Subject: Six-axis robot arm for our rental painting cells

Hello,

We rent out painting cells to firms that make door hardware, brackets and housings. The cells change site every few months, new operators run them, and arms come back from crashes. We want a floor-mounted six-axis robot arm of our own, 300 a year, at no more than 14,000 euros each without the control cabinet.

It has to carry 20 kg with the load's centre up to 200 mm in front of the tool face, in any pose, and reach 1,690 mm from the waist axis to the wrist centre. The three main axes should reach 120°/s and the three wrist axes 200°/s. The waist should turn at least 150° each way. Our guns and grippers fit a flange to ISO 9409-1-50-4-M6, and our fitters need places to fasten paint hoses along the arm.

The arm is bolted with M16 to a skid plate of 650 by 500 mm. Its standing part, sockets included, must stay over that plate. Our site hoists limit the bare arm to 280 kg. The cabinet supplies 380 V three-phase, with one cable for power and one for signals.

The booths run water-based paint and are not classed as explosive areas. Mist settles on everything, and the arm is wiped down daily. If the power fails, every axis must hold its load. If an operator drives the waist into its end stop, we want to put it right on site with hand tools, not strip the joint. The arm has to pass ISO 10218-1.

We understand that you have milling, turning, welding and sheet metal in house, and outside suppliers for forging, plastics moulding, die and sand casting, extrusion, gear cutting, grinding, heat treatment, electronics and painting.

Please tell us what you would propose.

Regards,
Head of fleet

The designer's answer:

**What 20 kg asks of each joint**

The worst pose is the arm stretched level, with the load's centre 200 mm off the flange. The flange lies 284 mm beyond J5, so the load puts 20 × 9.81 × 0.484 = 95 N m on J5, and the wrist's own weight brings that to about 106. At J3 the load's lever is 1.284 m: 252 N m, or an estimated 430 with the forearm. At J2 it is 1.989 m: 390 N m, or an estimated 1,010 with the whole arm. J4 sees about 106 N m too with the wrist bent sideways. J1's drive carries no weight, only inertia.

**Getting to 1,690 mm**

J2 stands 175 mm forward of the waist axis and 465 above the floor. The upper arm is 705 long, and the forearm axis lies 130 above J3 and runs 800 to J5: 175 + 705 + √(800² + 130²) = 1,690 mm.

A parallel linkage would keep the 6 kg J3 motor off the elbow. That saves 6 × 9.81 × 0.705 = 41 N m, 4% of J2's load, and costs extra bearings and elbow travel. A spring balancer is also left out, since J2's reducer holds the load without it. The upper arm stands on one side of the joints. A fork would need a second bearing at each, while the reducers' own bearings already take the tilt.

**Three motors for the wrist, and the price**

All three wrist motors could sit behind the elbow and drive through nested shafts and bevel gears. With the J5 and J6 motors out at the wrist, J3 carries about 1.5 × 9.81 × 0.70 + 1.15 × 9.81 × 0.96 = 21 N m more. The price aim decides for motors in place: each drives a standard reducer, and no bevel sets have to be cut and shimmed. J3 pays for this, as the check shows.

**Six drives**

All reducers and brake motors are bought.

- J1: 3 kW, geared 35:125 into a hollow 36.75:1 cycloidal reducer, 131:1 in all. It is rated at 980 N m and peaks at 2,450.
- J2: 3 kW through 121:1. The motor gives 14.3 × 121 = 1,730 N m before losses, and the reducer's 1,078 sets the rating against 1,010 needed.
- J3: 1.5 kW through 121:1. The motor gives about 465 N m after losses and the reducer is rated at 412, against 430 needed.
- J4: 400 W, 119:1, 110 N m against 106.
- J5: 400 W, 120:1, 110 N m against 106.
- J6: 200 W, 80:1, 34 N m. This allows the load's centre 34 / (20 × 9.81) = 0.17 m off the tool axis.

J1 to J4 use cycloidal reducers, which stand shocks. J5 and J6 use strain wave units, which are light.

**Cables through turning joints**

With leads outside, 150° of waist travel each way would wrap them round the base. They rise instead through a fixed sleeve of 54 mm bore on the J1 axis, so the J1 motor stands 100 mm to one side. J4 and J5 are hollow for the same reason: the J4 motor sits 45 mm beside its axis on spur gears, and the J5 motor 97 mm away on a toothed belt. No lead passes J6, so its motor drives directly.

Grommets, and two rubber-lined clips for the leads of J1 and J2, clamp the leads on both sides of each joint they pass. The shortest free length at the waist is an estimated 480 mm, so 167° of turn twists the leads by 348° a metre, against the 360° they are rated for. Paint hoses fasten to threaded pads on the upper arm's back and ridges on elbow and forearm tube.

**Iron below the elbow, aluminium beyond**

Base, turntable and upper arm are ductile iron. Stiffness rules here: an aluminium upper arm of the same outline would need walls of 8 × 170/70 = 19 mm instead of 8, and would weigh only about 8% less. Beyond the elbow the thinnest castable wall rules, and iron would weigh 2.6 times as much. Elbow, forearm tube, forearm head and wrist are therefore A356. The tube is 100 mm outside with 7 mm walls. J3's full peak of 1,029 N m on its 44,500 mm³ section modulus gives 23 MPa.

At 300 a year these are sand castings. Metal moulds cost too much for so few, and weldments need jigs, stress relief and more machining. Castings get draft, rounded cores, and bosses where screws and bearings sit. Milling is kept to seats, faces and holes.

Shafts, hubs, the tool flange and the J1 and J4 cable sleeves are turned, and ground where seals or bearings run. The J5 sleeve is a sawn length of tube, ground outside. Gears are hobbed and hardened. Brackets, straps and sheet plates are laser cut, which needs no tooling.

**Ends of travel meant for a crash**

J1 stops at 168° each way, where a lug under the turntable meets a padded block on the base. The block's tenon stands 44 mm deep in the casting, so its screw does not carry the blow. A pad takes an estimated 240 J. The stretched, loaded arm at full speed brings about 500 J, and then pad and block are renewed from outside. J2 and J3 run into polyurethane buffers, still to be reckoned for full speed.

**Keeping mist out and grease in**

Every grease room has lip seals on its turning parts and O-rings on its fixed faces. Foam gaskets close the connector, belt and wrist covers. Shim rings under the screws set how far the foam is squeezed.

**Building it and opening it again**

The turntable, with the J1 reducer in it, is lowered over the sleeve and screwed on from below. The upper arm goes on once the J1 motor and the J2 drive are in, then the elbow, built on the bench with both its drives. The leads are drawn in one by one with their plugs on, before the forearm head and wrist close the line. The J1 motor lifts out with its pinion. The encoder cells sit behind the connector plate. They are changed with the drives off but the encoders still fed by the cabinet, so the zeros are not lost.

**Check against the brief**

- 300 a year: the processes suit six arms a week, but the shop hours have yet to be worked out.
- 20 kg at 200 mm: missed at J3, which needs 430 N m against 412 with the forearm level. This is 4% over the reducer's rating for 6,000 hours, though within what the motor gives. With the load's centre up to about 100 mm off the flange, J3 stays within its rating. J3 needs a larger reducer of the same ratio, rated for at least 1.1 × 430 = 473 N m, with new seats in elbow and upper arm and more room inside the elbow's stop ears. Its extra weight falls on J2, which has 1,078 − 1,010 = 68 N m to spare, and J3's motor has only 465 − 430 = 35, so both loads must be reckoned again from weighed parts. The other joints hold it at rest by estimate, J2, J4 and J5 with less than a tenth to spare, so J4 and J5 too need loads from weighed parts before this counts as met.
- Reach: met, 1,690 mm.
- Speeds: the drives are set for 137, 145 and 145°/s, and for 270, 240 and 430 at the wrist. J1 and J2 then need about 3,000 rpm of motors whose 3 kW and 14.3 N m mean about 2,000 rpm at their rating, and the wrist motors run at up to 5,700. Even the speeds asked for take 2,625 rpm at J1 and 4,000 at J5, so the motors' torque curves must cover them, or faster motors go in. To be tested under load.
- Waist turn: met, 167° each way.
- Tool flange: met, to ISO 9409-1-50-4-M6. Its front is Ø63 over 6 mm, since a plain Ø92 disc would take only tools that centre in the recess. The flange's own eight screws, on their 64 mm circle, notch the Ø63 rim and leave about 60% of it to centre on. Their heads are sunk 6 mm, level with the shoulder behind the rim.
- Hose fastenings: met, with four M5 threads each on upper arm, elbow and forearm tube. Without the tube's two ridges, hoses would have to be strapped round it.
- Skid plate: met. The foot is 490 by 404, and 560 long with the sockets, against 650 by 500. Eight holes take M16.
- Mass: estimated at 230 kg against 280, to be weighed.
- Supply: met, 380 V, one power and one signal socket.
- Mist and wiping: to be tested. The upper arm is open on its outer side, so mist reaches the leads inside it. It needs a cover with sealed cable entries at each end, and plugs in its other openings, two of them on the inner side.
- Power failure: met by calculation. J2's brake holds 16 × 121 = 1,936 N m against 1,010, J3's 8 × 121 = 968 against 430, those of J4 and J5 about 1.5 × 119 = 179 against 106, and J6's 1.3 × 80 = 104 against its rating of 34. J5's brake acts through the belt, so a torn belt would let the wrist drop. The load pulls it with only 106 / 80 / 0.029 = 46 N at the pulley's 29 mm radius, but the risk assessment has to decide whether the drive shaft needs a brake of its own. The handbook asks for a look at it at each change of site, a new one after a crash, and a prop under the wrist before anyone reaches beneath.
- Waist crash: bolt-on parts take the blow. The tenon yields only at 70 kN, about 14 kN m round the waist, so lug, mortise and the bearings of J1 to J6 must first be checked by calculation for that. To be tested at full speed.
- ISO 10218-1: to be assessed. It asks for means to narrow the waist's range; the model has one fixed stop, so adjustable ones have to be added.
- Price: not costed. Suppliers' prices must be added up against the 14,000 euros. Sand castings, motors in place, bought drives and no balancer serve it.

Other weak spots stay open. J4 to J6 have no hard stops, so only the controller protects the leads that pass J4 and J5, and both need stops. Some poses within the ranges bring the forearm or wrist against the turntable, base or floor, and the controller has to bar them. The cable twist at the waist has little margin, so the free length has to be measured, and the range cut towards 150° if it is short. The arm has no explosion protection, so solvent paints are ruled out.

The model below does not have J3's larger reducer, nor the added stops and covers, and I will not release the arm until they are in.

design.py (build123d, millimetres) builds the pieces and their assembly, and ends with product, the parts list, where each made piece names the folder of its shop programs. Its other words: bodies: what moves as one, the first standing still; joins: how the copies of a body hold; joints: a tree, each at 0 in the pose drawn; couples: gears, screws, belts and cables; cables: drawn only; order: each copy with the way it comes from, and how far; show: about six seconds of the product at work; stands: false if it is held, hung or bolted down; mounted: what a wall, door or bench holds; yearly: how many are made in a year; spec: the ratings, loads, sizes and flows of such a product; drives: what moves each axis; tools: tool points with their payload; unit: two parts of one bought reducer or screw; tolerances: datums, sizes and fits that matter, by piece. Part 1 of 5:

FILE: design.py
"""Six-axis industrial robot arm: 20 kg payload, 1690 mm to the wrist centre.

Each link is drawn about its own axis with x forward, z up and y toward the upper arm's side.
Motors, reducers and turned pieces are drawn along z.
"""

from functools import cache
from math import acos, asin, copysign, cos, degrees, hypot, pi, radians, sin, tan
from typing import NamedTuple

from build123d import *


EAST, WEST, FAR, NEAR, UP, DOWN = (1, 0, 0), (-1, 0, 0), (0, 1, 0), (0, -1, 0), (0, 0, 1), (0, 0, -1)
ORIGIN = (0, 0, 0)
DRAFT = 1
PITCH = {3: 0.5, 4: 0.7, 5: 0.8, 6: 1, 8: 1.25, 10: 1.5, 12: 1.75}
CLEARANCE = {3: 3.4, 4: 4.5, 5: 5.5, 6: 6.6, 8: 9, 10: 11, 12: 13.5}
HEAD = {3: 5.5, 4: 7, 5: 8.5, 6: 10, 8: 13, 10: 16, 12: 18}  # ISO 4762
SOCKET = {3: 2.5, 4: 3, 5: 4, 6: 5, 8: 6, 10: 8, 12: 10}
COUNTERBORE = {4: 7.6, 5: 9.5, 6: 11, 8: 14, 10: 17.5, 12: 20}
PLAY, MILLED_PLAY, LEAD_IN = 0.04, 0.1, 0.6  # a spigot is so much under its bore, and has this chamfer
EDGE_BREAK = 0.5  # on cut edges that a hand meets
SPOT_FACE = 3  # under the carrier screws, deep enough to clean up a cored face
K5 = 0.01  # a journal is so much over its bearing's bore
CORD, THIN_CORD, SQUEEZED = 2, 1.5, 0.8  # O-rings, and the share of the cord that their glands leave


class Holes(NamedTuple):
    """Like holes: their mouths, the way in, and the depth of the full diameter or of the thread."""
    at: list
    way: tuple
    d: float
    depth: float
    kind: str = "drill"  # or "tap", "ream"
    through: bool = False
    head: tuple = (0, 0)  # counterbore: diameter, depth
    fine: float = 0  # the pitch, if not coarse
    lead: float = 0  # the chamfer at the mouth

    @property
    def pitch(self):
        return self.fine or PITCH[self.d]

    @property
    def drill_d(self):
        return round(self.d - self.pitch + 0.01, 1) if self.kind == "tap" else self.d - 0.2 * (self.kind == "ream")

    @property
    def drill_depth(self):
        return self.depth + (0 if self.through else 3 * self.pitch if self.kind == "tap" else self.kind == "ream")


class Seat(NamedTuple):
    """A stepped bore: (diameter, depth from the mouth) for each step, and each step's lead-in chamfer."""
    at: tuple
    way: tuple
    steps: tuple
    leads: tuple = (0.8,)

    @property
    def stages(self):
        """Diameter, from, to and lead-in of each step."""
        starts = [0, *(depth for _, depth in self.steps)]
        return [(d, start, end, lead) for (d, end), start, lead in zip(self.steps, starts, self.leads + (0,) * len(self.steps))]


class Rim(NamedTuple):
    """The broken edge round a faced drum: its middle, the way into the metal, and the arcs that lie clear of lugs."""
    at: tuple
    way: tuple
    d: float
    arcs: tuple = ((0, 360),)


class Motor(NamedTuple):
    """A servo motor: its flange face is z = 0, its shaft points to -z."""
    frame: float
    flange: float
    body: float
    length: float
    pilot: tuple  # diameter, height
    circle: float
    screw: int
    shaft: tuple  # diameter, length, thread in its end
    key: tuple  # DIN 6885: width, from, to
    rotor: tuple  # diameter, length


class Reducer(NamedTuple):
    """A reducer: its output face is z = 0, its input lies toward +z."""
    output: float
    body: tuple  # diameter, from
    flange: tuple  # diameter, from, to
    pilot: float
    length: float
    race: float  # outside diameter of the main bearings
    bolts: tuple  # count, circle, size, first angle
    hollow: tuple  # the output's bore: (diameter, to) for each step
    cup: tuple = ()  # strain wave gears: the flexspline's diameter, from, to
    back: tuple = ()  # the case's bore behind flexspline or carrier: (diameter, to) for each step
    tail: float = 0  # sealed hollow units: the shoulder of the input shaft's keyed tail


class Gear(NamedTuple):
    module: float
    teeth: int
    start: float
    end: float

    @property
    def tip(self):
        return self.module * (self.teeth + 2)


def middle(span):
    return (span[0] + span[1]) / 2


def extent(span):
    return span[1] - span[0]


def polar(r, angle, centre=(0, 0)):
    return centre[0] + r * cos(radians(angle)), centre[1] + r * sin(radians(angle))


def ring(count, circle, first=0, centre=(0, 0)):
    return [polar(circle / 2, first + 360 * k / count, centre) for k in range(count)]


def beyond(points, angle, way, centre=(0, 0)):
    """Points given along the radius at an angle and past it, toward greater angles (1) or smaller (-1)."""
    return [polar(past, angle + 90 * way, polar(along, angle, centre)) for along, past in points][::way]


def on_x(x, points):
    return [(x, y, z) for y, z in points]


def on_y(y, points):
    return [(x, y, z) for x, z in points]


def on_z(z, points):
    return [(x, y, z) for x, y in points]


def tapped(at, way, size, depth, through=False, lead=0):
    return Holes(at, way, size, depth, "tap", through, lead=lead)


def clear(at, way, size, depth, sunk=0, lead=0):
    return Holes(at, way, CLEARANCE[size], depth, through=True, head=(COUNTERBORE[size], sunk) if sunk else (0, 0), lead=lead)


def port(at, way, depth):
    """M8 x 1, for a taper plug DIN 906."""
    return Holes(at, way, 8, depth, "tap", True, fine=1)


def earth_threads(at, way):
    """M4 in a bare spot face, one for each wire."""
    return Holes(at, way, 4, 9, "tap", head=(16, 1.5))


def gauge_hole(at, way, depth=6, through=False):
    """One on each side of a joint: the two taper pins of the zeroing gauge seat in them at the axis's zero."""
    return Holes([at], way, 4, depth, through=through)


def gland(d, cord=CORD, below=0):
    """The step round a spigot in which an O-ring is squeezed by a fifth."""
    return round(d + 2.7 * cord, 1), below + SQUEEZED * cord


def corners(motor, centre=(0, 0)):
    return ring(4, motor.circle, 45, centre)


def case_ring(reducer, centre=(0, 0)):
    return ring(reducer.bolts[0], reducer.bolts[1], reducer.bolts[3], centre)


# ---------------------------------------------------------------- axes
SHOULDER = (175, 465)  # J2: forward of J1, above the floor
UPPER_ARM = 705
ELBOW_RISE = 130
FOREARM = 800
WRIST = 284
LEAN = 23.5
RANGES = dict(J1=(-167, 167), J2=(-80, 140), J3=(-110, 75), J4=(-180, 180), J5=(-115, 115), J6=(-360, 360))  # from the upright arm and the level forearm
OVERRUN = 2.5  # J2 at both ends, and J3 as it folds, meet their buffers so far past the end of the range
J3_ZERO = 60  # J3 is pinned at this angle for zeroing, every other axis at 0

# ---------------------------------------------------------------- motors and reducers
M1 = Motor(134, 15, 120, 325, (110, 5), 145, 8, (22, 55, 6), (6, 9, 37), (70, 86))
M2 = Motor(142, 15, 170, 195, (130, 4), 165, 10, (24, 50, 8), (8, 12, 44), (70, 86))  # IEC 60072 FF165
M3 = Motor(110, 12, 122, 147, (95, 5), 130, 8, (19, 55, 6), (6, 12, 48), (56, 54))
M4 = Motor(60, 7, 108, 126, (50, 3), 70, 5, (14, 30, 5), (5, 5, 23), (28, 48))
M5 = M4._replace(body=93, length=112)
M6 = M4._replace(body=77, length=96, rotor=(28, 26))
MOTOR_SEALS = {m: (m.shaft[0], outside, 7) for m, outside in ((M2, 40), (M3, 35), (M4, 24))}  # these shafts stand in grease, so the motors come with an oil seal in the pilot

R1 = Reducer(176, (200, 10), (250, 32, 60), 200, 72, 180, (12, 232, 10, 15), ((66, 38), (92, 40), (100, 72)))
R2 = Reducer(196, (204, 12), (244, 38, 60), 196, 80, 178, (16, 226, 10, 11.25), ((41, 80),))
R3 = Reducer(140, (158, 8), (190, 24, 42), 156, 60, 142, (16, 175, 8, 11.25), ((35, 60),))
# J4 and J5 are sealed units: the hollow input shaft runs in two ball bearings, each with a lip seal outside it
INPUT_SHAFT, INPUT_TAIL, INPUT_KEY = (45, 32, 16), (40, 18), (6, 4, 1.5)  # outside, bore, from; diameter, length; DIN 6885-3: width, height, how far it stands out
INPUT_BEARING, INPUT_BEARING_Z, INPUT_SEAL, INPUT_SEAL_Z = (45, 58, 7), (23, 52), (45, 55, 5), (17, 65)
SEALED_FRONT, SEALED_BACK = ((47, 17), (55, 23), (58, 32)), ((58, 59), (55, 65), (47, 66))
R4 = Reducer(100, (142, 6), (142, 6, 44), 112, 66, 118, (12, 130, 5, 15), ((32, 14), *SEALED_FRONT, (66, 39)), (), SEALED_BACK, 80)
R5 = Reducer(90, (142, 8), (142, 8, 30), 108, 66, 100, (12, 122, 5, 15), ((24.04, 14), *SEALED_FRONT), (80, 32, 49), SEALED_BACK, 68)
R6 = Reducer(76, (99, 4), (99, 4, 28), 70, 38, 76, (8, 88, 4, 0), ((20, 22),), (50, 22, 35), ((36, 38),))

# Output bolt patterns, with the upper arm pointing up and the wrist forward
J2_CLUSTERS, J3_CLUSTERS = (30, 150, 270), (30, 150, 270)
J2_OUTER = [polar(88, a + 12 * (k - 2.5)) for a in J2_CLUSTERS for k in range(6)]
J2_INNER = [polar(66, a + side * 10.5) for a in J2_CLUSTERS for side in (-1, 1)]
J3_BOLTS = [polar(r, a + turn) for a in J3_CLUSTERS for r, turn in ((55, -16), (55, 0), (55, 16), (39, 0))]
J1_BOLTS = ring(9, 142, 30)
J4_BOLTS = ring(12, 76, 15)
J5_BOLTS = [(side * x, z) for side in (-1, 1) for x, z in ((32, -22.5), (34, 0), (32, 22.5))]
J6_BOLTS = ring(8, 64, 22.5)

# ---------------------------------------------------------------- base
FOOT, FOOT_X, FOOT_T, PAD_T = (490, 404, 75), -19, 18, 22
PAD_GAP = (326, 246)  # between the corner pads
RELIEF = (160, 3)
CONE = (354, 304, 129)  # diameter at the foot and at the top, height
BASE_WALL, BASE_CEILING, BASE_BOSS = 10, 110, (196, 132)
BOX_X, BOX_W, BOX_TOP = (-265, -184), 240, 132
NECK_W, NECK_TOP = 144, 115
BOX_MOUTH = (202, 90, 70)  # width, height, its middle above the floor
STOP_PAD = (40, 84, -235, 142)  # length, width, middle, top
STOP_SCREW_X, STOP_W, STOP_FLOOR = -243, 28, 136  # the stop block stands in a slot across its pad
TENON, TENON_X, TENON_PLAY, TENON_LEAD = (38, 44, 7), -211, 0.5, 1  # the block's tenon takes the blow into the base: length, depth, corner
MORTISE = (TENON[0] + 2 * TENON_PLAY, TENON[1] + TENON_PLAY, 6)
STOP_BEAM, STOP_BEAM_X = [(-75, 125), (-75, 106), (-30, 84), (30, 84), (75, 106), (75, 125)], (-236, -184)  # round the mortise, under the box's roof
J1_FACE = 126
ANCHORS = Holes(on_z(PAD_T, [(FOOT_X + sx * x, sy * y) for sx in (-1, 1) for sy in (-1, 1) for x, y in ((216, 147), (179, 182))]), DOWN, 18, PAD_T, through=True, lead=EDGE_BREAK)
SLEEVE_COLLAR, SLEEVE_GLAND = 70, 2.7  # an O-ring is squeezed between the cable sleeve's collar and the wall of a gland so deep
BASE_SEAT = Seat((0, 0, BASE_BOSS[1]), DOWN, ((R1.output, 6), (SLEEVE_COLLAR + 2 * SQUEEZED * CORD, 6 + SLEEVE_GLAND), (SLEEVE_COLLAR + 0.4, 11), (64, 22)), (0.8, 0.5, 0, 0.5))
BOLT_BOSS = (28, 108)  # under the ceiling, round each carrier screw: diameter at the root, its face above the floor
BASE_BOLTS = clear(on_z(BOLT_BOSS[1], J1_BOLTS), UP, 12, J1_FACE - BOLT_BOSS[1], SPOT_FACE)
SCREW_RING = 14  # an O-ring round each of these screws closes the floor of the grease room
BASE_GLANDS = [Seat(at, DOWN, (gland(SCREW_RING),), ()) for at in on_z(J1_FACE, J1_BOLTS)]
BASE_DRAINS = Holes(on_z(CONE[2], ring(4, 236, 45)), DOWN, 8, CONE[2] - BASE_CEILING, through=True, lead=EDGE_BREAK)  # they also take the milling fixture's screws
J1_OUTLET = Holes([(0, 155, 118)], NEAR, 8, 12, "tap", fine=1)  # old grease leaves from under the reducer's carrier
J1_OUTLET_WAYS = [Holes(J1_OUTLET.at, NEAR, 7, 78), Holes([(0, 76, J1_FACE)], DOWN, 6, 10)]
BASE_GAUGE = gauge_hole((155, 0, 118), WEST, 7)
PANEL, PANEL_T = (236, 118, 71), 4  # width, height, middle above the floor
GASKET_T, SHIM_T = 1.5, 1  # foam gaskets are squeezed down to a shim ring on each screw
PANEL_X = BOX_X[0] - SHIM_T - PANEL_T
PANEL_SCREWS = [(y, z) for y in (-108, 0, 108) for z in (-53, 53)]
BOX_THREADS = tapped(on_x(BOX_X[0], [(y, PANEL[2] + z) for y, z in PANEL_SCREWS]), EAST, 5, 10)
STOP_THREAD = tapped([(STOP_SCREW_X, 0, STOP_FLOOR)], DOWN, 12, 14, True)
POWER_SOCKET, POWER_CUTOUT, POWER_SCREWS = (47, -6), (35, 65), (32, 83)  # on the panel, seen from behind; size 10B housing
SIGNAL_SOCKET, SIGNAL_CUTOUT = (86, 14), 20
EARTH_STUDS = [(6, y) for y in (-30, -12, 6)]  # from the socket, to the base, to the turntable
BOARD, BOARD_AT, BOARD_HOLES, BOARD_T, SPACER = (84, 66), (-52, 3), (74, 56), 1.6, 12
BATTERY_PLUG, CELL_AT, CELL_FIXING = (-36, 0), (9, 11), (23.24, 6, 2.64)  # AA holders: middle; offsets and diameter of their holes
BRACKET = (48, 26, 32, 36, 2)  # cable bracket: width, foot, height of the eye, eye, sheet
BRACKET_HOLES, EYE_GAP, STRAP_GAP = [(-18, -15), (-18, 15)], 10, 8  # the leads are laid into an eye through its gap

# ---------------------------------------------------------------- turntable
SKIRT, SKIRT_BORE, SKIRT_Z = 274, 256, 134
RIM, RIM_Z, EAR = 346, (208, 218), (152, 370)
DRUM, DECK = 316, 280
GEAR_ROOM = (290, 222, 266)  # diameter, floor, ceiling
FLOOR_RAMP = (232, 252, 5)  # the floor rises where it leaves the ring, so that the ring feeds the root of wall and rim: from, to diameter, rise
CENTRE_BOSS = (124, 256)
FEED_POSTS, FEED_POST = (120, 300), (126, 52)  # two posts in the gear room's wall lead the melt from the deck to the reducer's heavy ring: angles; from J1, width
J1_PINION, J1_GEAR = Gear(1.25, 35, 0, 20), Gear(1.25, 125, 0, 16)
J1_MOTOR_ANGLE = 242
J1_MOTOR = polar(J1_GEAR.module * (J1_PINION.teeth + J1_GEAR.teeth) / 2, J1_MOTOR_ANGLE)
J1_GEAR_Z, J1_PINION_Z = 232, 230
PEDESTAL, PEDESTAL_TOP, MOTOR_PLATE_T = 112, 315, 20
SHOULDER_D, SHOULDER_Y, SHOULDER_RECESS = 272, (-50, 40), (250, -2)
J2_MOTOR_Y, ARM_FACE = -10, 100
WEB_Y, LEG_Y = 24, -44
LEG_WINDOW, LEG_FRAME = ((116, DECK + 25), (59, 50), 10), 8  # middle, size, corner; the raised rim round it
J2_BOSS = (42, 172, 48)  # on the upper arm: side, its middle from J2, y of its end
J2_BUFFER, J2_BUFFER_AT = (37, 44, 20), (156.5, 68)  # width, length, thickness; its middle from J2, and in y
J2_BUFFER_HOLES = [(-11, -11), (-11, 11)]  # nearer to J2 than the boss, which cannot strike the screws
J2_STOPS = ((90 - RANGES["J2"][1] - OVERRUN, -1), (90 - RANGES["J2"][0] + OVERRUN, 1))  # where the arm points as it meets each buffer, and the way it turns
J2_LUG_FACE, J2_LUG_BACK = J2_BOSS[0] / 2 + J2_BUFFER[2], 66  # past the arm's middle line
J2_LUG, J2_LUG_ROOTS, J2_LUG_END = [(134, J2_LUG_FACE), (178, J2_LUG_FACE), (178, J2_LUG_BACK), (122, J2_LUG_BACK)], (8, 30), 90  # outline; y
J2_GUSSET = (125, 24, 48)  # from J2, thickness, length
J2_LUG_FACES = [Plane(*on_y(J2_BUFFER_AT[1], beyond([(J2_BUFFER_AT[0], J2_LUG_FACE)], angle, way, SHOULDER)), *on_y(0, [polar(1, angle), polar(1, angle - 90 * way)])) for angle, way in J2_STOPS]
J2_ZERO_R = 143
LIFTING_EYE = Holes([(SHOULDER[0], 8, 636)], FAR, 14, 18, through=True, lead=EDGE_BREAK)
J1_CASE_Z = J1_FACE + R1.flange[2]
J1_CASE_SEAT = Seat((0, 0, J1_CASE_Z), UP, ((R1.pilot, 14),))
J1_CASE_THREADS = tapped(on_z(J1_CASE_Z, case_ring(R1)), UP, 10, 20)
J1_BEARING_SEAT = Seat((0, 0, CENTRE_BOSS[1]), UP, ((100, 10.5), (92, 12), (80, 20), (66, 24)), (0.8, 0, 1))  # the outer ring floats
PEDESTAL_SEAT = Seat((*J1_MOTOR, PEDESTAL_TOP), DOWN, (gland(70), (70, 7)), (0.3, 0.3))
PINION_BEARING, PINION_BEARING_Z = (50, 58, 24), 269
PINION_BEARING_SEAT = Seat((*J1_MOTOR, PINION_BEARING_Z + 25), DOWN, ((PINION_BEARING[1] - 0.02, 25), (54, 29)), (1,))  # N7, bored with the pedestal's pilot
PLATE_BOLTS = ring(4, 90)
PEDESTAL_THREADS = tapped([(J1_MOTOR[0] + x, J1_MOTOR[1] + y, PEDESTAL_TOP) for x, y in PLATE_BOLTS], DOWN, 6, 15)
J2_CASE_SEAT = Seat(*on_y(SHOULDER_Y[1], [SHOULDER]), NEAR, ((R2.pilot, 23), (M2.pilot[0], 51)))
J2_LUG_SPANS = [sorted(angle + way * past for past in (11, 36)) for angle, way in J2_STOPS]
SHOULDER_RIM = Rim(J2_CASE_SEAT.at, NEAR, SHOULDER_D, ((J2_LUG_SPANS[0][1], J2_LUG_SPANS[1][0]), (J2_LUG_SPANS[1][1], J2_LUG_SPANS[0][0] + 360)))
J2_CASE_THREADS = tapped(on_y(SHOULDER_Y[1], case_ring(R2, SHOULDER)), NEAR, 10, 21)
J2_MOTOR_SEAT = Seat(*on_y(J2_MOTOR_Y, [SHOULDER]), FAR, (gland(M2.pilot[0]), (M2.pilot[0], 7)), (0.3, 0.3))
J2_MOTOR_THREADS = tapped(on_y(J2_MOTOR_Y, corners(M2, SHOULDER)), FAR, M2.screw, 17.5)
J2_BUFFER_THREADS = [tapped([tuple(face.from_local_coords(p)) for p in J2_BUFFER_HOLES], tuple(-face.z_dir), 5, 10) for face in J2_LUG_FACES]
J2_ZERO_HOLE = Holes([(SHOULDER[0], SHOULDER_Y[1] - 2, SHOULDER[1] - J2_ZERO_R)], NEAR, 8, 16, "ream", True, lead=EDGE_BREAK)  # for a pin through the upper arm's ear
SKIRT_GAUGE = gauge_hole((SKIRT / 2 - 1, 0, 144), WEST, 9, True)
LUG_BOLTS = [polar(151.5, a) for a in (-12, -4, 4, 12)]
LUG_PINS, LUG_PIN = [polar(151, a) for a in (-17, 17)], (10, 30, 12)  # two dowels take the blow: diameter, length, in the turntable
LUG_THREADS, LUG_PIN_SEATS = tapped(on_z(RIM_Z[0], LUG_BOLTS), UP, 8, 13), Holes(on_z(RIM_Z[0], LUG_PINS), UP, LUG_PIN[0], LUG_PIN[2], "ream")
J2_GREASE = port([(SHOULDER[0], -6, SHOULDER[1] + 86)], FAR, 23)
J1_GREASE = port(on_z(256, [polar(157.3, 251)]), (*polar(-1, 251), 0), 13)

# ---------------------------------------------------------------- upper arm (z runs from J2 to J3)
ARM_ENDS = (116, 88)  # radii round J2 and J3
ARM_EDGE = [(97, 114), (86, 198), (79, 270), (73, 400), (73, 477), (75, 537), (81, 640)]  # half width, place
ARM_BACK = [(138, -120), (173, 0), (202, 110), (214, 220), (215, 400), (208, 520), (194, 600), (165, 705), (138, 800)]
ARM_BELLY = [(100, 105), (110, 175), (126, 250), (129, 380), (126, 505), (111, 575), (100, 628)]
ARM_WALL, ARM_FLOOR, ARM_PADS, ARM_BOSS = 8, 126, 133, 95
ARM_OPENINGS, ARM_OPENING_D = (266, 502), 62
ARM_RECESSES = (101, 78)  # radii
ARM_RIB_Y = 140  # a rib behind the J2 boss joins the two flanks
J3_BUFFER = (120, 26, 25, 17)  # radius, width, half angle, height
J3_BUFFER_BOLTS = [polar(J3_BUFFER[0], 270 + side * 11) for side in (-1, 1)]
ARM_SEATS = [Seat((0, ARM_BOSS, z), FAR, ((r.output, ARM_FACE - ARM_BOSS),)) for z, r in ((0, R2), (UPPER_ARM, R3))]
ARM_BOLTS = [clear([(x, ARM_PADS, z + lift) for x, z in points], NEAR, size, ARM_PADS - ARM_FACE, SPOT_FACE)
             for points, size, lift in ((J2_OUTER, 8, 0), (J2_INNER, 10, 0), (J3_BOLTS, 8, UPPER_ARM))]
J2_BOSS_THREAD = tapped([(0, J2_BOSS[2], 165)], FAR, 12, 16, lead=EDGE_BREAK)  # for a block that narrows the range
J3_BUSH_D, BUSH_SUNK = 18, 6  # steel bushes in the J3 buffer take the blow into the arm
BUSH_PLACES = [(x, UPPER_ARM + z) for x, z in J3_BUFFER_BOLTS]
BUSH_SEATS = [Seat(at, FAR, ((J3_BUSH_D, BUSH_SUNK),), (0.3,)) for at in on_y(ARM_BOSS, BUSH_PLACES)]
BUFFER_THREADS = tapped(on_y(ARM_BOSS + BUSH_SUNK, BUSH_PLACES), FAR, 8, 11.5)
ARM_GREASE = port(on_y(ARM_FLOOR, [(0, 80), (0, UPPER_ARM + 54)]), NEAR, ARM_FLOOR - ARM_FACE)
HOSE_PADS, HOSE_PAD_Y = (160, 500), 217
HOSE_PAD_THREADS = tapped(on_y(HOSE_PAD_Y, [(x, z) for z in HOSE_PADS for x in (-18, 18)]), NEAR, 5, 8, lead=EDGE_BREAK)
ARM_DRAINS = Holes([(0, HOSE_PAD_Y, z) for z in ARM_OPENINGS], NEAR, 5, 18, through=True)  # for the milling fixture's screws, then left open
ARM_EAR_HOLE = Holes([(0, 116, -J2_ZERO_R)], NEAR, 8, 12, "ream", True, lead=EDGE_BREAK)

# ---------------------------------------------------------------- elbow (about J3)
ELBOW_D, ELBOW_Y, J3_MOTOR_Y = 206, (20, 58), 12
BARREL, BARREL_X = 160, (92, 158)
J4_AXIS = (0, ELBOW_RISE)
J4_FACE, J4_MOTOR_X = BARREL_X[1] + R4.flange[2], 59
J4_PINION, J4_GEAR = Gear(1, 33, 0, 12), Gear(1, 57, 0, 10)
J4_PINION_X, J4_GEAR_X = 123, J4_FACE - R4.tail
J4_MOTOR = (-J4_GEAR.module * (J4_PINION.teeth + J4_GEAR.teeth) / 2, ELBOW_RISE)
HOOD = [(-72, 22, 52, 16, 20), (-50, 22, 68, 30, 44), (-20, 20, 83, 40, 59), (15, 16, 97, 50, 67), (45, 10, 113, 60, 73), (68, 5, 125, 69, 76), (96, 0, 130, 78, 78.5)]  # x, middle y and z, half width and height
HOOD_WALL, HOOD_FLOOR = 8, 106
J3_STOP = (270 + RANGES["J3"][1] + OVERRUN + J3_BUFFER[2], 1)  # the face that the buffer meets as the elbow folds, before the forearm can reach the shoulder
J3_EAR, J3_EAR_Y = [(98, 0), (133, 0), (131, 18), (102, 38), (91, 34)], (24, 92)  # along that face, and past it
J3_BACK_STOP = (270 - 120 - J3_BUFFER[2], -1)  # a second ear meets the buffer's other end 120 degrees up, before the arm can reach the harness
J3_BACK_EAR, J3_BACK_EAR_SLOPE = [(98, 0), (125, 0), (123, 24), (113, 52), (88, 52)], ((204, J3_EAR_Y[0]), (252, 76))  # it grows out of rim and hood: diameter, y
J3_EAR_THREAD = tapped(on_y(J3_EAR_Y[1], beyond([(112, 20)], *J3_STOP)), NEAR, 6, 10, lead=EDGE_BREAK)
J3_CASE_SEAT = Seat((0, ELBOW_Y[1], 0), NEAR, ((R3.pilot, 20), (M3.pilot[0], 47)))
ELBOW_RIM = Rim(J3_CASE_SEAT.at, NEAR, ELBOW_D, ((J3_BACK_STOP[0] + 3, J3_STOP[0] - 3),))
J3_CASE_THREADS = tapped(on_y(ELBOW_Y[1], case_ring(R3)), NEAR, 8, 20)
J3_MOTOR_SEAT = Seat((0, J3_MOTOR_Y, 0), FAR, (gland(M3.pilot[0]), (M3.pilot[0], 6)), (0.3, 0.3))
J3_MOTOR_THREADS = tapped(on_y(J3_MOTOR_Y, corners(M3)), FAR, 8, 16)
J3_GREASE = port([(0, J3_MOTOR_Y, -68)], FAR, 26)
J4_GREASE = port(on_x(131, [polar(BARREL / 2 - 2, 222, J4_AXIS)]), (0, *polar(1, 42)), 25)
J4_OUTLET = port([(BARREL_X[0], 0, ELBOW_RISE + 44)], EAST, 18)
J4_CASE_SEAT = Seat((BARREL_X[1], *J4_AXIS), WEST, ((R4.pilot, 24), (108, 48), (55, 56), (40, 63), (33, 66)), (1, 0, 0, 1))
J4_CASE_THREADS = tapped(on_x(BARREL_X[1], case_ring(R4, J4_AXIS)), WEST, 5, 15)
J4_MOTOR_SEAT = Seat((BARREL_X[0], *J4_MOTOR), EAST, (gland(44, THIN_CORD), (44, 33)), (0.2, 0.3))
J4_MOTOR_THREADS = tapped(on_x(BARREL_X[0], corners(M4, J4_MOTOR)), EAST, 5, 12)
HOOD_EYE, HOOD_EYE_Y = (28, 128, 40), (43, 70)  # cable way, wide enough for a J3 plug beside the other leads: x, z, diameter; its grommet's groove

# ---------------------------------------------------------------- forearm
TUBE_X, TUBE_L, TUBE_D, TUBE_BORE = 222, 436, 100, (86, 78)
TUBE_FLANGE, TUBE_SPIGOT, TUBE_RIB, TUBE_RIB_ROOT = (127, 16), (90, 4), (82, 9, 8), 7  # rib: length, thickness, count
TUBE_BOLTS, TUBE_PIN = ring(8, 112, 22.5), (0, 55)  # the screws are torqued with a long ball-end bit, 10 degrees off the tube
TUBE_SEATS, TUBE_SEAT = ring(8, 141.5, 22.5), (40, 14.5)  # a seat under each head, cut from the rim: diameter, flange left
TUBE_BACK_CHAMFER = TUBE_FLANGE[1] - TUBE_SEAT[1] + EDGE_BREAK  # it reaches past the seats, and breaks their edges too
TUBE_ENDS = ((0, UP), (TUBE_L, DOWN))
TUBE_HOLES = [clear(on_z(z, TUBE_BOLTS), way, 6, TUBE_FLANGE[1]) for z, way in TUBE_ENDS]
TUBE_PINS = [Holes([(*TUBE_PIN, z)], way, 5.2, 7) for z, way in TUBE_ENDS]
TUBE_LUGS, TUBE_LUG, TUBE_EYES = ring(2, 68), (12, 20), ring(2, 58, 90)  # two lugs in each mouth, so that either end takes the leads' strap: width, depth; its eyes
TUBE_STRAP_THREADS = [tapped(on_z(z - way[2] * TUBE_SPIGOT[1], TUBE_LUGS), way, 4, 10) for z, way in TUBE_ENDS]

# Forearm head, about J5
HEAD_X = TUBE_X + TUBE_L - FOREARM
HEAD_CONE = [(HEAD_X, -62, 62, 62.1), (-100, -58, 59, 65.5), (-55, -35, 50, 69.5), (0, -24, 40, 71)]  # x, from y, to y, half height
HEAD_D, HEAD_Y, HEAD_MOUTH = 146, (-28, 45), 84
J5_FACE = -58
PULLEY_TEETH, BELT_PITCH, BELT_W, BELT_CENTRES = (24, 36), 5, 12, 97  # HTD 345-5M
J5_MOTOR = (-BELT_CENTRES, 0)
CASE_X, CASE_H, CASE_Y, CASE_CORNER = (-141, 50), 100, 72, 42  # the belt case
COVER_H, COVER_WALL = 52, 4  # room for the J6 lead's bow
COVER_BOLTS = [(-135.5, 0), (-30, -44), (-30, 44), (44, 0)]
SLIDE_T, SLIDE_BOLTS = 5, [(x, z) for x in (-92, -57) for z in (-38, 38)]  # J5 motor plate, its screws well outside the belt
PULLEY_Y, PULLEY_FLANGE, PULLEY_W, PULLEY_HUB = 78, 2, 14, 7  # the two flanges guide the belt from opposite sides
PLUG_WINDOW = (-70, -30, 36)  # in the belt case's floor, over the J5 motor's plug: from x, to x, height
STRAP_EYE, STRAP, STRAP_BOLTS = (-43, 0), (14, 22, 10, 2), [(-41, -30), (-41, 30)]  # it holds the J6 lead in the window: eye, ring, width, sheet
HEAD_SEAT = Seat((HEAD_X, 0, 0), EAST, ((TUBE_SPIGOT[0], 5),))
HEAD_THREADS = [tapped(on_x(HEAD_X, TUBE_BOLTS[1:-1]), EAST, 6, 12.5), tapped(on_x(HEAD_X, TUBE_BOLTS[::7]), EAST, 6, 12, True)]  # two end in the motor's pocket
HEAD_PIN = Holes([(HEAD_X, *TUBE_PIN)], EAST, 5, 6, "ream")
J5_CASE_SEAT = Seat((0, HEAD_Y[0], 0), FAR, ((R5.pilot, 32),), (1,))
HEAD_RIM = Rim(J5_CASE_SEAT.at, FAR, HEAD_D, ((-130, 130),))
J5_CASE_THREADS = tapped(on_y(HEAD_Y[0], case_ring(R5)), FAR, 5, 11)
J5_BEARING_SEAT = Seat((0, 60, 0), FAR, ((52, 7.5), (48, 12)), (0.5,))  # the outer ring floats
CASE_THREADS = tapped(on_y(CASE_Y, COVER_BOLTS + SLIDE_BOLTS + STRAP_BOLTS), NEAR, 4, 10)

# ---------------------------------------------------------------- wrist (about J5)
WRIST_D, WRIST_Y, WRIST_RECESS = 149, (-128, -52), (122, -112)
WRIST_H, WRIST_WALL = 116, 7
WRIST_CURVE = [(90, -126), (130, -122), (162, -109), (190, -85), (208, -54), (213, -30)]
NOSE_D, NOSE_X = 118, (177, 215)
POD_X, POD_Z, POD_CORNER, POD_Y, POD_MOUTH = (100, 174), (-40, 57), 12, 45, (58, 63)  # round the J6 motor, whose plug lies under the cover
POD_DUCT = (middle(POD_X), 24, WRIST_H / 2 - WRIST_WALL)  # plug and lead pass over the motor, straight into the mouth: x, width, top
POD_BAY = (46, 2)  # the duct's wide end: width, y of the ledge that the strap lies on
POD_LEDGE = 12  # behind the ledge the pod is cored out to its walls
POD_EYE = (POD_DUCT[0], 41)
POD_STRAP_BOLTS = ring(2, 34, 0, POD_EYE)
POD_BOLTS = [(POD_DUCT[0] + side * x, z) for x, z in ((22, -36.2), (29.5, 44)) for side in (-1, 1)]
J6_FACE, J6_MOTOR_X = WRIST - 15, 205
J6_CASE_X = J6_FACE - R6.flange[2]
NOSE_BOLTS = ring(8, 100, 22.5)
WRIST_SEAT = Seat((0, WRIST_Y[1], 0), NEAR, ((R5.output, 6),))
WRIST_BOLTS = clear(on_y(WRIST_RECESS[1], J5_BOLTS), FAR, 6, J5_FACE - WRIST_RECESS[1], 7, EDGE_BREAK)
WRIST_PLUG = port([(0, WRIST_RECESS[1], -28)], FAR, 8)
NOSE_SEAT = Seat((NOSE_X[1], 0, 0), WEST, ((84, 30),))
WRIST_RIM, NOSE_RIM = Rim(WRIST_SEAT.at, NEAR, WRIST_D), Rim(NOSE_SEAT.at, WEST, NOSE_D)
NOSE_THREADS = tapped(on_x(NOSE_X[1], NOSE_BOLTS), WEST, 5, 12)
POD_THREADS = tapped(on_y(POD_Y, POD_BOLTS), NEAR, 3, 8)
POD_STRAP_THREADS = tapped(on_y(POD_BAY[1], POD_STRAP_BOLTS), NEAR, 3, 8)


# ---------------------------------------------------------------- cable brackets and small holes
BRACKETS = {"base": Plane((-108, 0, BASE_CEILING), NEAR, DOWN),  # a hand reaches it through the connector box
            "turntable": Plane((0, 96, DECK), NEAR, UP),
            "upper arm": Plane((0, ARM_FLOOR, 46), UP, FAR),
            "arm top": Plane((0, ARM_FLOOR, UPPER_ARM - 96), DOWN, FAR)}
BRACKET_THREADS = {link: tapped([tuple(seat.from_local_coords(p)) for p in BRACKET_HOLES], tuple(-seat.z_dir), 5, 7.5) for link, seat in BRACKETS.items()}
CLIP = (15, 20, 12, 16, 1.6)  # rubber-lined clip for a power and an encoder lead: bore, outside, band, from screw to loop, tabs
CLIP_LOOP = (CLIP[3], CLIP[1] / 2 + 0.3)
CLIP_SEATS = [Plane((9, M1.frame / 2, 7), (-1, 0, 1), FAR), Plane((M1.frame / 2, 12, 7), FAR, EAST)]  # on the J1 motor plate's edges, for the leads of J1 and of J2
CLIP_THREADS = [tapped([tuple(seat.origin)], tuple(-seat.z_dir), 5, 10) for seat in CLIP_SEATS]
HOSE_RIDGES, HOSE_RIDGE = (108, 137), (40, 12, 215)  # across the elbow's barrel: x; between its threads, width, top
HOSE_THREADS = tapped(on_z(HOSE_RIDGE[2], [(x, way * HOSE_RIDGE[0] / 2) for x in HOSE_RIDGES for way in (-1, 1)]), DOWN, 5, 8, lead=EDGE_BREAK)
TUBE_RIDGE = (168, 57)  # a ridge like these on each half of the forearm tube, no higher than its flanges: from the tube's end, top
TUBE_HOSE_THREADS = tapped(on_y(TUBE_RIDGE[1], [(way * HOSE_RIDGE[0] / 2, z) for z in (TUBE_RIDGE[0], TUBE_L - TUBE_RIDGE[0]) for way in (-1, 1)]), NEAR, 5, 8, lead=EDGE_BREAK)
TIE_BOSS = (14, 8)  # on the inner side of rib and hood, a flat start for the drill and a seat for the screw's head: diameter, length
RIB_TIES = Holes([(125, -30, 30), (111, -12, -12)], EAST, 6.6, 19, through=True, lead=EDGE_BREAK)  # they tie the casting to its milling fixture
ZERO_R, ZERO_ANGLE = 138, -3
ZERO_PIN = Holes(on_y(43, [polar(ZERO_R, ZERO_ANGLE)]), NEAR, 6, 14, "ream", True, lead=EDGE_BREAK)  # a pin goes through it into the upper arm
ARM_ZERO_HOLE = Holes(on_y(106, [polar(ZERO_R, ZERO_ANGLE - J3_ZERO, (0, UPPER_ARM))]), FAR, 6, 14, "ream", True, (8, 4.5))
BARREL_GAUGE = gauge_hole((BARREL_X[1] - 8, 0, ELBOW_RISE + BARREL / 2), DOWN)
HEAD_GAUGE, WRIST_GAUGE = gauge_hole((0, HEAD_Y[0] + 8, HEAD_D / 2), DOWN), gauge_hole((0, WRIST_Y[1] - 7, WRIST_D / 2), DOWN)
NOSE_HOLE = tapped([(NOSE_X[0], 0, -50)], EAST, 4, 8)
HOOD_TIES = Holes([(-8, 44, 117), (64, 59, 142)], FAR, 6.6, 17, through=True, lead=EDGE_BREAK)  # they tie the casting to its milling fixture
ELBOW_EARTH = earth_threads([(-28, ELBOW_Y[0], 71)], FAR)
RIM_HOLES = Holes(on_z(RIM_Z[0], [polar(165, a) for a in (-20, -12, -4, 4, 12, 20, 60, 130, 200)]), UP, 6.6, 10, through=True, lead=EDGE_BREAK)
WEB_HOLES = Holes(on_y(WEB_Y + 14, [(-128, 320), (-75, 380), (-27, 435)]), NEAR, 8, 14, through=True, lead=EDGE_BREAK)
DECK_THREADS = tapped(on_z(DECK, [(98, -62), (112, 84), (28, -70)]), DOWN, 6, 8, lead=EDGE_BREAK)
DECK_EARTH = earth_threads(on_z(DECK, [(-88, -2), (-66, 0)]), DOWN)
BASE_EARTH = earth_threads([(-46, 8, BASE_CEILING)], UP)
ARM_EARTH = earth_threads(on_y(ARM_FLOOR, [(-42, -32), (-50, -12)]), NEAR)
SKIRT_WINDOW = Holes(on_z(175, [polar(SKIRT / 2, -38)]), (*polar(1, 142), 0), 16, 12, through=True)
COVER_HOLES = Holes(on_z(COVER_H, COVER_BOLTS), DOWN, CLEARANCE[4], COVER_H, through=True, head=(14, COVER_H - 11))


# ---------------------------------------------------------------- turned pieces
class Turned(NamedTuple):
    """Outside and bore from z = 0: (diameter, to) for each step. Every outside corner is chamfered."""
    outside: tuple
    inside: tuple
    chamfer: float = 0.6
    lead: tuple = ()  # a long taper on the far end, which opens a seal's lip: depth, length

    @property
    def length(self):
        return self.outside[-1][1]

    def contour(self, steps):
        way, c, points, start = (1 if steps is self.outside else -1), self.chamfer, [], 0
        for k, (d, end) in enumerate(steps):
            first = k == 0 or way * (d - steps[k - 1][0]) > 0
            last = (k == len(steps) - 1 or way * (d - steps[k + 1][0]) > 0) and d > 8  # a screw hole ends sharp in a socket's floor
            points += [(d - 2 * way * c, start), (d, start + c)] if first else [(d, start)]
            points += [(d, end - c), (d - 2 * way * c, end)] if last else [(d, end)]
            start = end
        if self.lead and way > 0:
            points[-2:] = [(d, end - self.lead[1]), (d - 2 * self.lead[0], end)]
        return points


class Keyway(NamedTuple):
    """DIN 6885, toward +x."""
    width: float
    reach: float
    start: float
    end: float


def radial(d, z, angles, size, depth):
    return [tapped(on_z(z, [polar(d / 2, a)]), (*(round(v, 9) for v in polar(-1, a)), 0), size, depth, True) for a in angles]


COLLAR_GAP = 0.3  # over the J1 sleeve's collar, so that the reducer's carrier bears on the base alone
J1_SLEEVE = Turned(((64.05, 11), (SLEEVE_COLLAR, J1_FACE - BASE_CEILING - COLLAR_GAP), (64, 183)), ((54, 183),), 0.3, (1.5, 12))  # seat and shank are ground, and masked for the paint with the collar
J1_TRACK = (152, 171)  # hardened under the seal's lips
J1_PINION_BLANK = Turned(((J1_PINION.tip, J1_PINION.end), (36, 36), (PINION_BEARING[0], 99)), ((11, 8), (6.6, 50), (M1.shaft[0], 99)))
J1_PINION_KEYWAY = Keyway(6, 13.8, 67, 99)
J1_GEAR_BLANK = Turned(((J1_GEAR.tip, J1_GEAR.end), (86, 24)), ((80, 24),))
J1_GEAR_BOLTS = clear(on_z(J1_GEAR.end, ring(6, 101)), DOWN, 6, J1_GEAR.end)
J4_PINION_BLANK = Turned(((J4_PINION.tip, 12), (26, 60)), ((9.5, 6), (5.5, 34), (M4.shaft[0], 60)))
J4_PINION_KEYWAY = Keyway(5, 9.3, 40, 60)
RUN_OUT = 3  # each blind keyway ends in a groove so wide, where the slotting tool's chip breaks off
J1_PINION_GROOVE, J4_PINION_GROOVE = ((d, keyway.start - RUN_OUT, keyway.start) for d, keyway in ((29, J1_PINION_KEYWAY), (20, J4_PINION_KEYWAY)))  # diameter, from, to
J4_GEAR_BLANK = Turned(((J4_GEAR.tip, J4_GEAR.end), (50, INPUT_TAIL[1])), (INPUT_TAIL,))
TAIL_KEYWAY, J4_GEAR_SET = Keyway(INPUT_KEY[0], 21.7, 0, INPUT_TAIL[1]), radial(50, 14, (90,), 4, 5.5)
J4_HUB = Turned(((122, 25),), ((TUBE_SPIGOT[0], 5), (30, 17.7), (36, 20), (R4.output, 25)))  # a step in its bore shuts the cable sleeve's head in
J4_HUB_BOLTS = clear(on_z(5, J4_BOLTS), UP, 6, 15, 6)
J4_HUB_THREADS, J4_HUB_PIN = tapped(on_z(0, TUBE_BOLTS), UP, 6, 17.5), Holes([(*TUBE_PIN, 0)], UP, 5, 6, "ream")
J4_HUB_GAUGE = gauge_hole((0, J4_HUB.outside[0][0] / 2, 16), NEAR)
J4_SLEEVE = Turned(((35, 2), (R4.hollow[0][0] - PLAY, 16), (30, 111.5)), ((26, 111.5),), 0.3, (1, 4))  # it slides in, so no press loads the reducer's bearings; seat and track are ground
J5_SHAFT, J5_SHAFT_Y = Turned(((50, 26), (44, 50), (40 + K5, 68), (35, 89)), ((INPUT_TAIL[0], 22), (26, 89))), J5_FACE + R5.tail
J5_SHAFT_SET = radial(50, 9, (90,), 5, 5.5)
PULLEY_TIPS = [round(teeth * BELT_PITCH / pi - 1.14, 2) for teeth in PULLEY_TEETH]
PULLEY_GROOVE = (2.16, 1.56, 7, 0.48)  # HTD 5M: depth, root radius, flank angle, tip radius
PULLEY_L = PULLEY_FLANGE + PULLEY_W
PULLEY_SEAT = (J5_SHAFT.outside[-1][0], PULLEY_Y - J5_SHAFT_Y)  # on the shaft: diameter, shoulder
PULLEY_KEY, CIRCLIP = 14, (33, 42, 1.5)  # the key's length; DIN 471 for 35: groove, outside, thickness
KEY_SEAT = Plane((PULLEY_SEAT[0] / 2 + INPUT_KEY[2] - INPUT_KEY[1], 0, PULLEY_SEAT[1] + PULLEY_L / 2), UP, EAST)
CIRCLIP_GROOVE = (CIRCLIP[0], PULLEY_SEAT[1] + PULLEY_L, PULLEY_SEAT[1] + PULLEY_L + CIRCLIP[2] + 0.1)  # diameter, from, to
MOTOR_PULLEY = Turned(((28, PULLEY_HUB), (44, PULLEY_HUB + PULLEY_FLANGE), (PULLEY_TIPS[0], PULLEY_HUB + PULLEY_L)), ((M5.shaft[0], PULLEY_HUB + PULLEY_L),), 0.3)
WRIST_PULLEY = Turned(((61, PULLEY_FLANGE), (PULLEY_TIPS[1], PULLEY_L)), ((PULLEY_SEAT[0] + PLAY / 2, PULLEY_L),), 0.3)
MOTOR_PULLEY_KEYWAY, WRIST_PULLEY_KEYWAY = Keyway(5, 9.3, 0, MOTOR_PULLEY.length), Keyway(INPUT_KEY[0], 19.2, 0, PULLEY_L)
MOTOR_PULLEY_SET = radial(28, PULLEY_HUB / 2, (90,), 4, 7.5)
J6_HOUSING = Turned(((115, 26), (NOSE_SEAT.steps[0][0] - MILLED_PLAY, 36)), ((R6.pilot, 12), (47, 20), (42, 31), (M6.pilot[0], 36)), 0.8)
J6_HOUSING_BOLTS = Holes(on_z(0, NOSE_BOLTS), UP, CLEARANCE[5], 26, through=True, head=(9, 6))
J6_CASE_THREADS, J6_MOTOR_THREADS = tapped(on_z(0, case_ring(R6)), UP, 4, 12), tapped(on_z(36, corners(M6)), DOWN, 5, 11)
TOOL_FLANGE = Turned(((63, 6), (92, 18)), ((31.5, 6), (16, 15), (R6.output, 18)), 0.8)  # ISO 9409-1-50-4-M6
TOOL_THREADS, TOOL_PIN = tapped(on_z(0, ring(4, 50, 45)), UP, 6, 15, True), Holes([(0, 25, 0)], UP, 6, 8, "ream", lead=EDGE_BREAK)
TOOL_FLANGE_BOLTS = clear(on_z(0, J6_BOLTS), UP, 5, 15, 11, EDGE_BREAK)  # they notch the front's rim, and their heads lie level with the shoulder behind it
J6_HOUSING_GAUGE, TOOL_FLANGE_GAUGE = (gauge_hole((0, max(blank.outside)[0] / 2, z), NEAR) for blank, z in ((J6_HOUSING, 8), (TOOL_FLANGE, 12)))
J3_BUSH = Turned(((J3_BUSH_D + 3 - MILLED_PLAY, 2.5), (J3_BUSH_D - MILLED_PLAY, J3_BUFFER[3] + BUSH_SUNK)), ((COUNTERBORE[8], 12.5), (CLEARANCE[8], J3_BUFFER[3] + BUSH_SUNK)), 0.3)
J5_SLEEVE = (24, 2, 159)  # centreless ground, so that its short seat holds it clear of the drive shaft: diameter, wall, length

# ---------------------------------------------------------------- milled pieces and sheet
MOTOR_PLATE, MOTOR_PLATE_SPIGOT = (M1.frame, 10), (PEDESTAL_SEAT.steps[-1][0] - PLAY, 5)
MOTOR_PLATE_SEAT = Seat((0, 0, MOTOR_PLATE_T), DOWN, (gland(M1.pilot[0]), (M1.pilot[0], 6), (65, 14), (54, 25)), (0.3, 0.3, 1))
MOTOR_PLATE_BOLTS = clear(on_z(MOTOR_PLATE_T - 6, PLATE_BOLTS), DOWN, 6, 14, 5.5)
MOTOR_PLATE_THREADS = tapped(on_z(MOTOR_PLATE_T, corners(M1)), DOWN, 8, MOTOR_PLATE_T, True)
ADAPTER_L = BARREL_X[0] - J4_MOTOR_X
ADAPTER_NECK, ADAPTER_EAR, ADAPTER_SPIGOT = (60, 21), 13, (J4_MOTOR_SEAT.steps[-1][0] - PLAY, 4)
ADAPTER_SEAT = Seat((0, 0, ADAPTER_L), DOWN, (gland(M4.pilot[0], THIN_CORD), (M4.pilot[0], 4), (39, ADAPTER_L + ADAPTER_SPIGOT[1])), (0.2, 0.3))
ADAPTER_HOLES = clear(on_z(ADAPTER_L, corners(M4)), DOWN, 5, ADAPTER_L - ADAPTER_NECK[1])
STOP_X, STOP_Z, STOP_T = (-255, -216, -174), (STOP_FLOOR, 179, 193), STOP_W - MILLED_PLAY  # tail, step, nose; foot, tail, head
STOP_OUTLINE = [(STOP_X[k], STOP_Z[n]) for k, n in ((0, 0), (2, 0), (2, 2), (1, 2), (1, 1), (0, 1))]
STOP_BOLT = clear([(STOP_SCREW_X, 0, STOP_Z[1])], DOWN, 12, STOP_Z[1] - STOP_Z[0], 7)
CUSHION, CUSHION_CORNER, CUSHION_AT, CUSHION_HOLES = (42, 50, 15), 2, (-195, 168), [(0, -13), (0, 13)]
CUSHION_BEVEL = 12  # the pad's inner half lies flat against the lug
CUSHION_RIB = (16, 8)  # on the pad's back, in a pocket of the block, so that the screws' heads lie under the block's face: width, depth

CUSHION_BOLTS = clear(on_z(CUSHION[2], CUSHION_HOLES), DOWN, 5, CUSHION[2] + CUSHION_RIB[1], CUSHION[2] + 5.5)
STOP_WEB = STOP_T - 2 * CUSHION_RIB[1]
CUSHION_THREADS = tapped(on_y(-STOP_WEB / 2, [(CUSHION_AT[0], CUSHION_AT[1] + z) for _, z in CUSHION_HOLES]), FAR, 5, STOP_WEB, True)
LUG_R, LUG_ANGLE, LUG_NOSE, LUG_H = (141, 165), 21, (210, 24), 38
LUG_HOLES = clear(on_z(-LUG_H, LUG_BOLTS), UP, 8, LUG_H, 9)
LUG_PIN_HOLES = Holes(on_z(0, LUG_PINS), DOWN, 10.2, LUG_PIN[1] - LUG_PIN[2] + 0.5)  # blind, so that the dowels are shut in
J2_BUFFER_BOLTS = clear(on_z(J2_BUFFER[2], J2_BUFFER_HOLES), DOWN, 5, J2_BUFFER[2], 12)
J3_BUFFER_HOLES = Holes(on_z(J3_BUFFER[3], J3_BUFFER_BOLTS), DOWN, J3_BUSH_D, J3_BUFFER[3], through=True, head=(J3_BUSH.outside[0][0] + MILLED_PLAY, J3_BUSH.outside[0][1]))
PANEL_HOLES = clear(on_z(PANEL_T, PANEL_SCREWS), DOWN, 5, PANEL_T)
POWER_THREADS = tapped([(POWER_SOCKET[0] + x * POWER_SCREWS[0] / 2, POWER_SOCKET[1] + y * POWER_SCREWS[1] / 2, PANEL_T) for x in (-1, 1) for y in (-1, 1)], DOWN, 4, PANEL_T, True)
SPACER_HOLES = Holes([(BOARD_AT[0] + x * BOARD_HOLES[0] / 2, BOARD_AT[1] + y * BOARD_HOLES[1] / 2, PANEL_T) for x in (-1, 1) for y in (-1, 1)], DOWN, 4.2, PANEL_T, through=True)
PANEL_EARTH = tapped(on_z(0, EARTH_STUDS), UP, 4, PANEL_T, True)
SLIDE_OUTLINE = [(-127, -28), (-99, -44), (-48, -44), (-48, 44), (-99, 44), (-127, 28)]  # clear of the belt cover's cast wall over the slots' whole travel
SLIDE_TRAVEL, SLIDE_GAP = 3, 30
SLIDE_THREADS = tapped(on_z(SLIDE_T, corners(M5, J5_MOTOR)), DOWN, 5, SLIDE_T, True)
POD_COVER_T = 3


# ---------------------------------------------------------------- bought parts
BACKLASH, INPUT_TIP, SOCKET_DEPTH, TERMINAL_T, WASHER_T = 0.06, 10, 14, 1, 0.8
J1_BEARING, J5_BEARING = (80, 100, 10), (40, 52, 7)  # 6816, 6808
SLEEVE_SEAL, PINION_SEAL, J4_SEAL, J6_SEAL = (64, 80, 8), (50, 65, 8), (30, 40, 7), (26, 47, 7)
GROMMET_LIP, GROMMET_NECK, TIE = 1.5, 7, (4.8, 1.2)  # a cable tie draws each split grommet's neck onto its leads
SLEEVE_BUSHES = dict(J1=(50, J1_SLEEVE.inside[0][0], 70, 5), J4=(24, J4_SLEEVE.inside[0][0], 28.5, 2), J5=(17, J5_SLEEVE[0] - 2 * J5_SLEEVE[1], 32, 3))  # in each sleeve's mouths: bore, neck, collar, its height
BUSH_NECK = 10
GEAR_POCKETS = {R1: (138, 24, R1.length), R2: (100, 70, 10), R3: (72, 48, 7)}  # in the carrier's face, open to the grease: circle, diameter, depth
M1_PLUGS, M2_PLUGS, M3_PLUGS = [(-107, 0, 128), (-80, 0, 162)], [(0, -108, 118), (0, -68, 182)], [(-86, 0, 70), (-66, 0, 135)]  # power, encoder
PLUG, PLUG_LEAD = (22, 15, 12), 7  # the angled plug of J4 to J6: length, width, height; its lead leaves toward +x at this height
SOCKETS = {m: Plane((m.frame / 2, 0, z), lead, EAST) for m, z, lead in ((M4, 96, DOWN), (M5, 20, FAR), (M6, J6_MOTOR_X - POD_DUCT[0], NEAR))}
OUTPUT_THREADS = {R1: [tapped(on_z(0, J1_BOLTS), UP, 12, 24)],
                  R2: [tapped(on_z(0, J2_OUTER), UP, 8, 11.5, True), tapped(on_z(0, J2_INNER), UP, 10, 18)],
                  R3: [tapped(on_z(0, J3_BOLTS), UP, 8, 18)],
                  R4: [tapped(on_z(0, J4_BOLTS), UP, 6, 13)],
                  R5: [tapped(on_z(0, J5_BOLTS), UP, 6, 10)],
                  R6: [tapped(on_z(0, J6_BOLTS), UP, 5, 10)]}
J1_INPUT_THREADS = tapped([(x, y, J1_GEAR_Z - J1_FACE) for x, y, _ in J1_GEAR_BOLTS.at], DOWN, 6, 10, True)


# ================================================================ features that many pieces share
def side(y):
    """The plane at y as seen from the motors' side: x forward, z up; it extrudes toward -y."""
    return Plane.XZ.offset(-y)


def revolved(profile):
    """A solid of revolution about z from (diameter, z) corners."""
    with BuildPart(mode=Mode.PRIVATE) as body:
        with BuildSketch(Plane.XZ):
            Polygon(*dict.fromkeys((d / 2, z) for d, z in profile), align=None)
        revolve(axis=Axis.Z)
    return body.part


def tube(outer, inner, start, end):
    return revolved([(inner, start), (outer, start), (outer, end), (inner, end)])


def spigot(d, height):
    """A chamfered stub below z = 0."""
    return revolved([(0, 0), (d, 0), (d, LEAD_IN - height), (d - 2 * LEAD_IN, -height), (0, -height)])


def disc(plane, centre, d, height, taper=0, mode=Mode.ADD):
    with BuildSketch(plane, mode=Mode.PRIVATE) as face:
        with Locations(centre):
            Circle(d / 2)
    extrude(face.sketch, height, taper=taper, mode=mode)


def pad(plane, centre, size, corner, height, taper=0, mode=Mode.ADD):
    with BuildSketch(plane, mode=Mode.PRIVATE) as face:
        with Locations(centre):
            RectangleRounded(*size, corner) if corner else Rectangle(*size)
    extrude(face.sketch, height, taper=taper, mode=mode)


def oblong(plane, centres, width, height, mode=Mode.ADD):
    with BuildSketch(plane, mode=Mode.PRIVATE) as face:
        SlotCenterPoint(tuple(middle(pair) for pair in zip(*centres)), centres[0], width)
    extrude(face.sketch, height, dir=plane.z_dir, mode=mode)


def prism(plane, outline, height, corner=0, mode=Mode.ADD):
    with BuildSketch(plane, mode=Mode.PRIVATE) as face:
        Polygon(*outline, align=None)
        if corner:
            fillet(face.vertices(), corner)
    extrude(face.sketch, height, dir=plane.z_dir, mode=mode)


def mouths(holes):
    return [Plane(at, z_dir=holes.way).location for at in holes.at]


def drill(*patterns):
    for holes in patterns:
        (wide, sunk), deep = holes.head, holes.drill_depth
        over = 0.5 * any(0 < abs(v) < 1 for v in holes.way)  # a slanted hole starts on a curved face
        profile = [(0, -over), (wide, -over), (wide, sunk), (holes.d, sunk)] if sunk else [(0, -over), (holes.d, -over)]
        if holes.lead:
            mouth = profile[1][0]
            profile[1:2] = [(mouth + 2 * (holes.lead + over), -over), (mouth, holes.lead)]
        profile += [(holes.d, holes.depth)]
        profile += [(0, deep)] if holes.through else [(holes.drill_d, holes.depth), (holes.drill_d, deep), (0, deep + holes.drill_d / 2 * tan(radians(20)))]
        cutter = revolved(profile)
        with Locations(*mouths(holes)):
            add(cutter, mode=Mode.SUBTRACT)


def bore(*seats):
    for seat in seats:
        profile = [corner for d, start, end, lead in seat.stages for corner in ((d + 2 * lead, start), (d, start + lead), (d, end))]
        cutter = revolved([(0, 0), *profile, (0, profile[-1][1])])
        with Locations(Plane(seat.at, z_dir=seat.way)):
            add(cutter, mode=Mode.SUBTRACT)


def edges_at(builder, axis, place):
    """The edges that lie wholly in the plane across that axis."""
    k = (Axis.X, Axis.Y, Axis.Z).index(axis)
    return builder.edges().filter_by(lambda e: all(abs(tuple(e @ t)[k] - place) < 1e-4 for t in (0, 0.3, 0.7, 1)))


def faces_at(body, axis, place):
    """The flat faces in the plane across that axis, the largest last."""
    return body.faces().filter_by(axis).filter_by_position(axis, place - 0.01, place + 0.01).sort_by(SortBy.AREA)


def roots_on(builder, axis, place):
    """The edges round what stands on the largest face in that plane."""
    return faces_at(builder, axis, place)[-1].inner_wires().edges()


def break_edges(builder, axis, place):
    """Chamfers the outline of each machined face in that plane."""
    chamfer([edge for face in faces_at(builder, axis, place) for edge in face.outer_wire().edges()], EDGE_BREAK)


def deburr(builder, *patterns):
    """Chamfers the mouths that no countersink reaches; they are broken by hand."""
    for holes in patterns:
        planes = [Plane(mouth) for mouth in mouths(holes)]

        def on_wall(point):
            return any(abs(hypot(p.X, p.Y) - holes.d / 2) < 0.01 and 2 * holes.lead - 0.01 < p.Z < holes.depth + 0.01 for p in (plane.to_local_coords(point) for plane in planes))
        chamfer(builder.edges().filter_by(lambda e: e.geom_type != GeomType.LINE and on_wall(e @ 0.3) and on_wall(e @ 0.7)), EDGE_BREAK)


def break_rims(*rims):
    for rim in rims:
        for start, end in rim.arcs:
            with BuildPart(mode=Mode.PRIVATE) as waste:
                with BuildSketch(Plane.XZ):
                    with Locations((rim.d / 2, 0)):
                        Polygon(*[(u * EDGE_BREAK, v * EDGE_BREAK) for u, v in ((-2, -1), (4, -1), (1, 2))], align=None)
                revolve(axis=Axis.Z, revolution_arc=end - start)
            add(facing(rim.at, rim.way) * Rot(0, 0, start) * waste.part, mode=Mode.SUBTRACT)


def hollow(shape, *sizes, radius=3):
    """A disc, pad or prism of a core, with both ends rounded."""
    with BuildPart(mode=Mode.PRIVATE) as core:
        shape(*sizes)
        ends = core.faces().filter_by(sizes[0])
        fillet(ends.edges(), radius)
    add(core.part)


def blend(builder, shape, radius):
    """Adds a body, with a fillet along the seam."""
    add(shape)
    fillet(builder.edges(Select.NEW), radius)
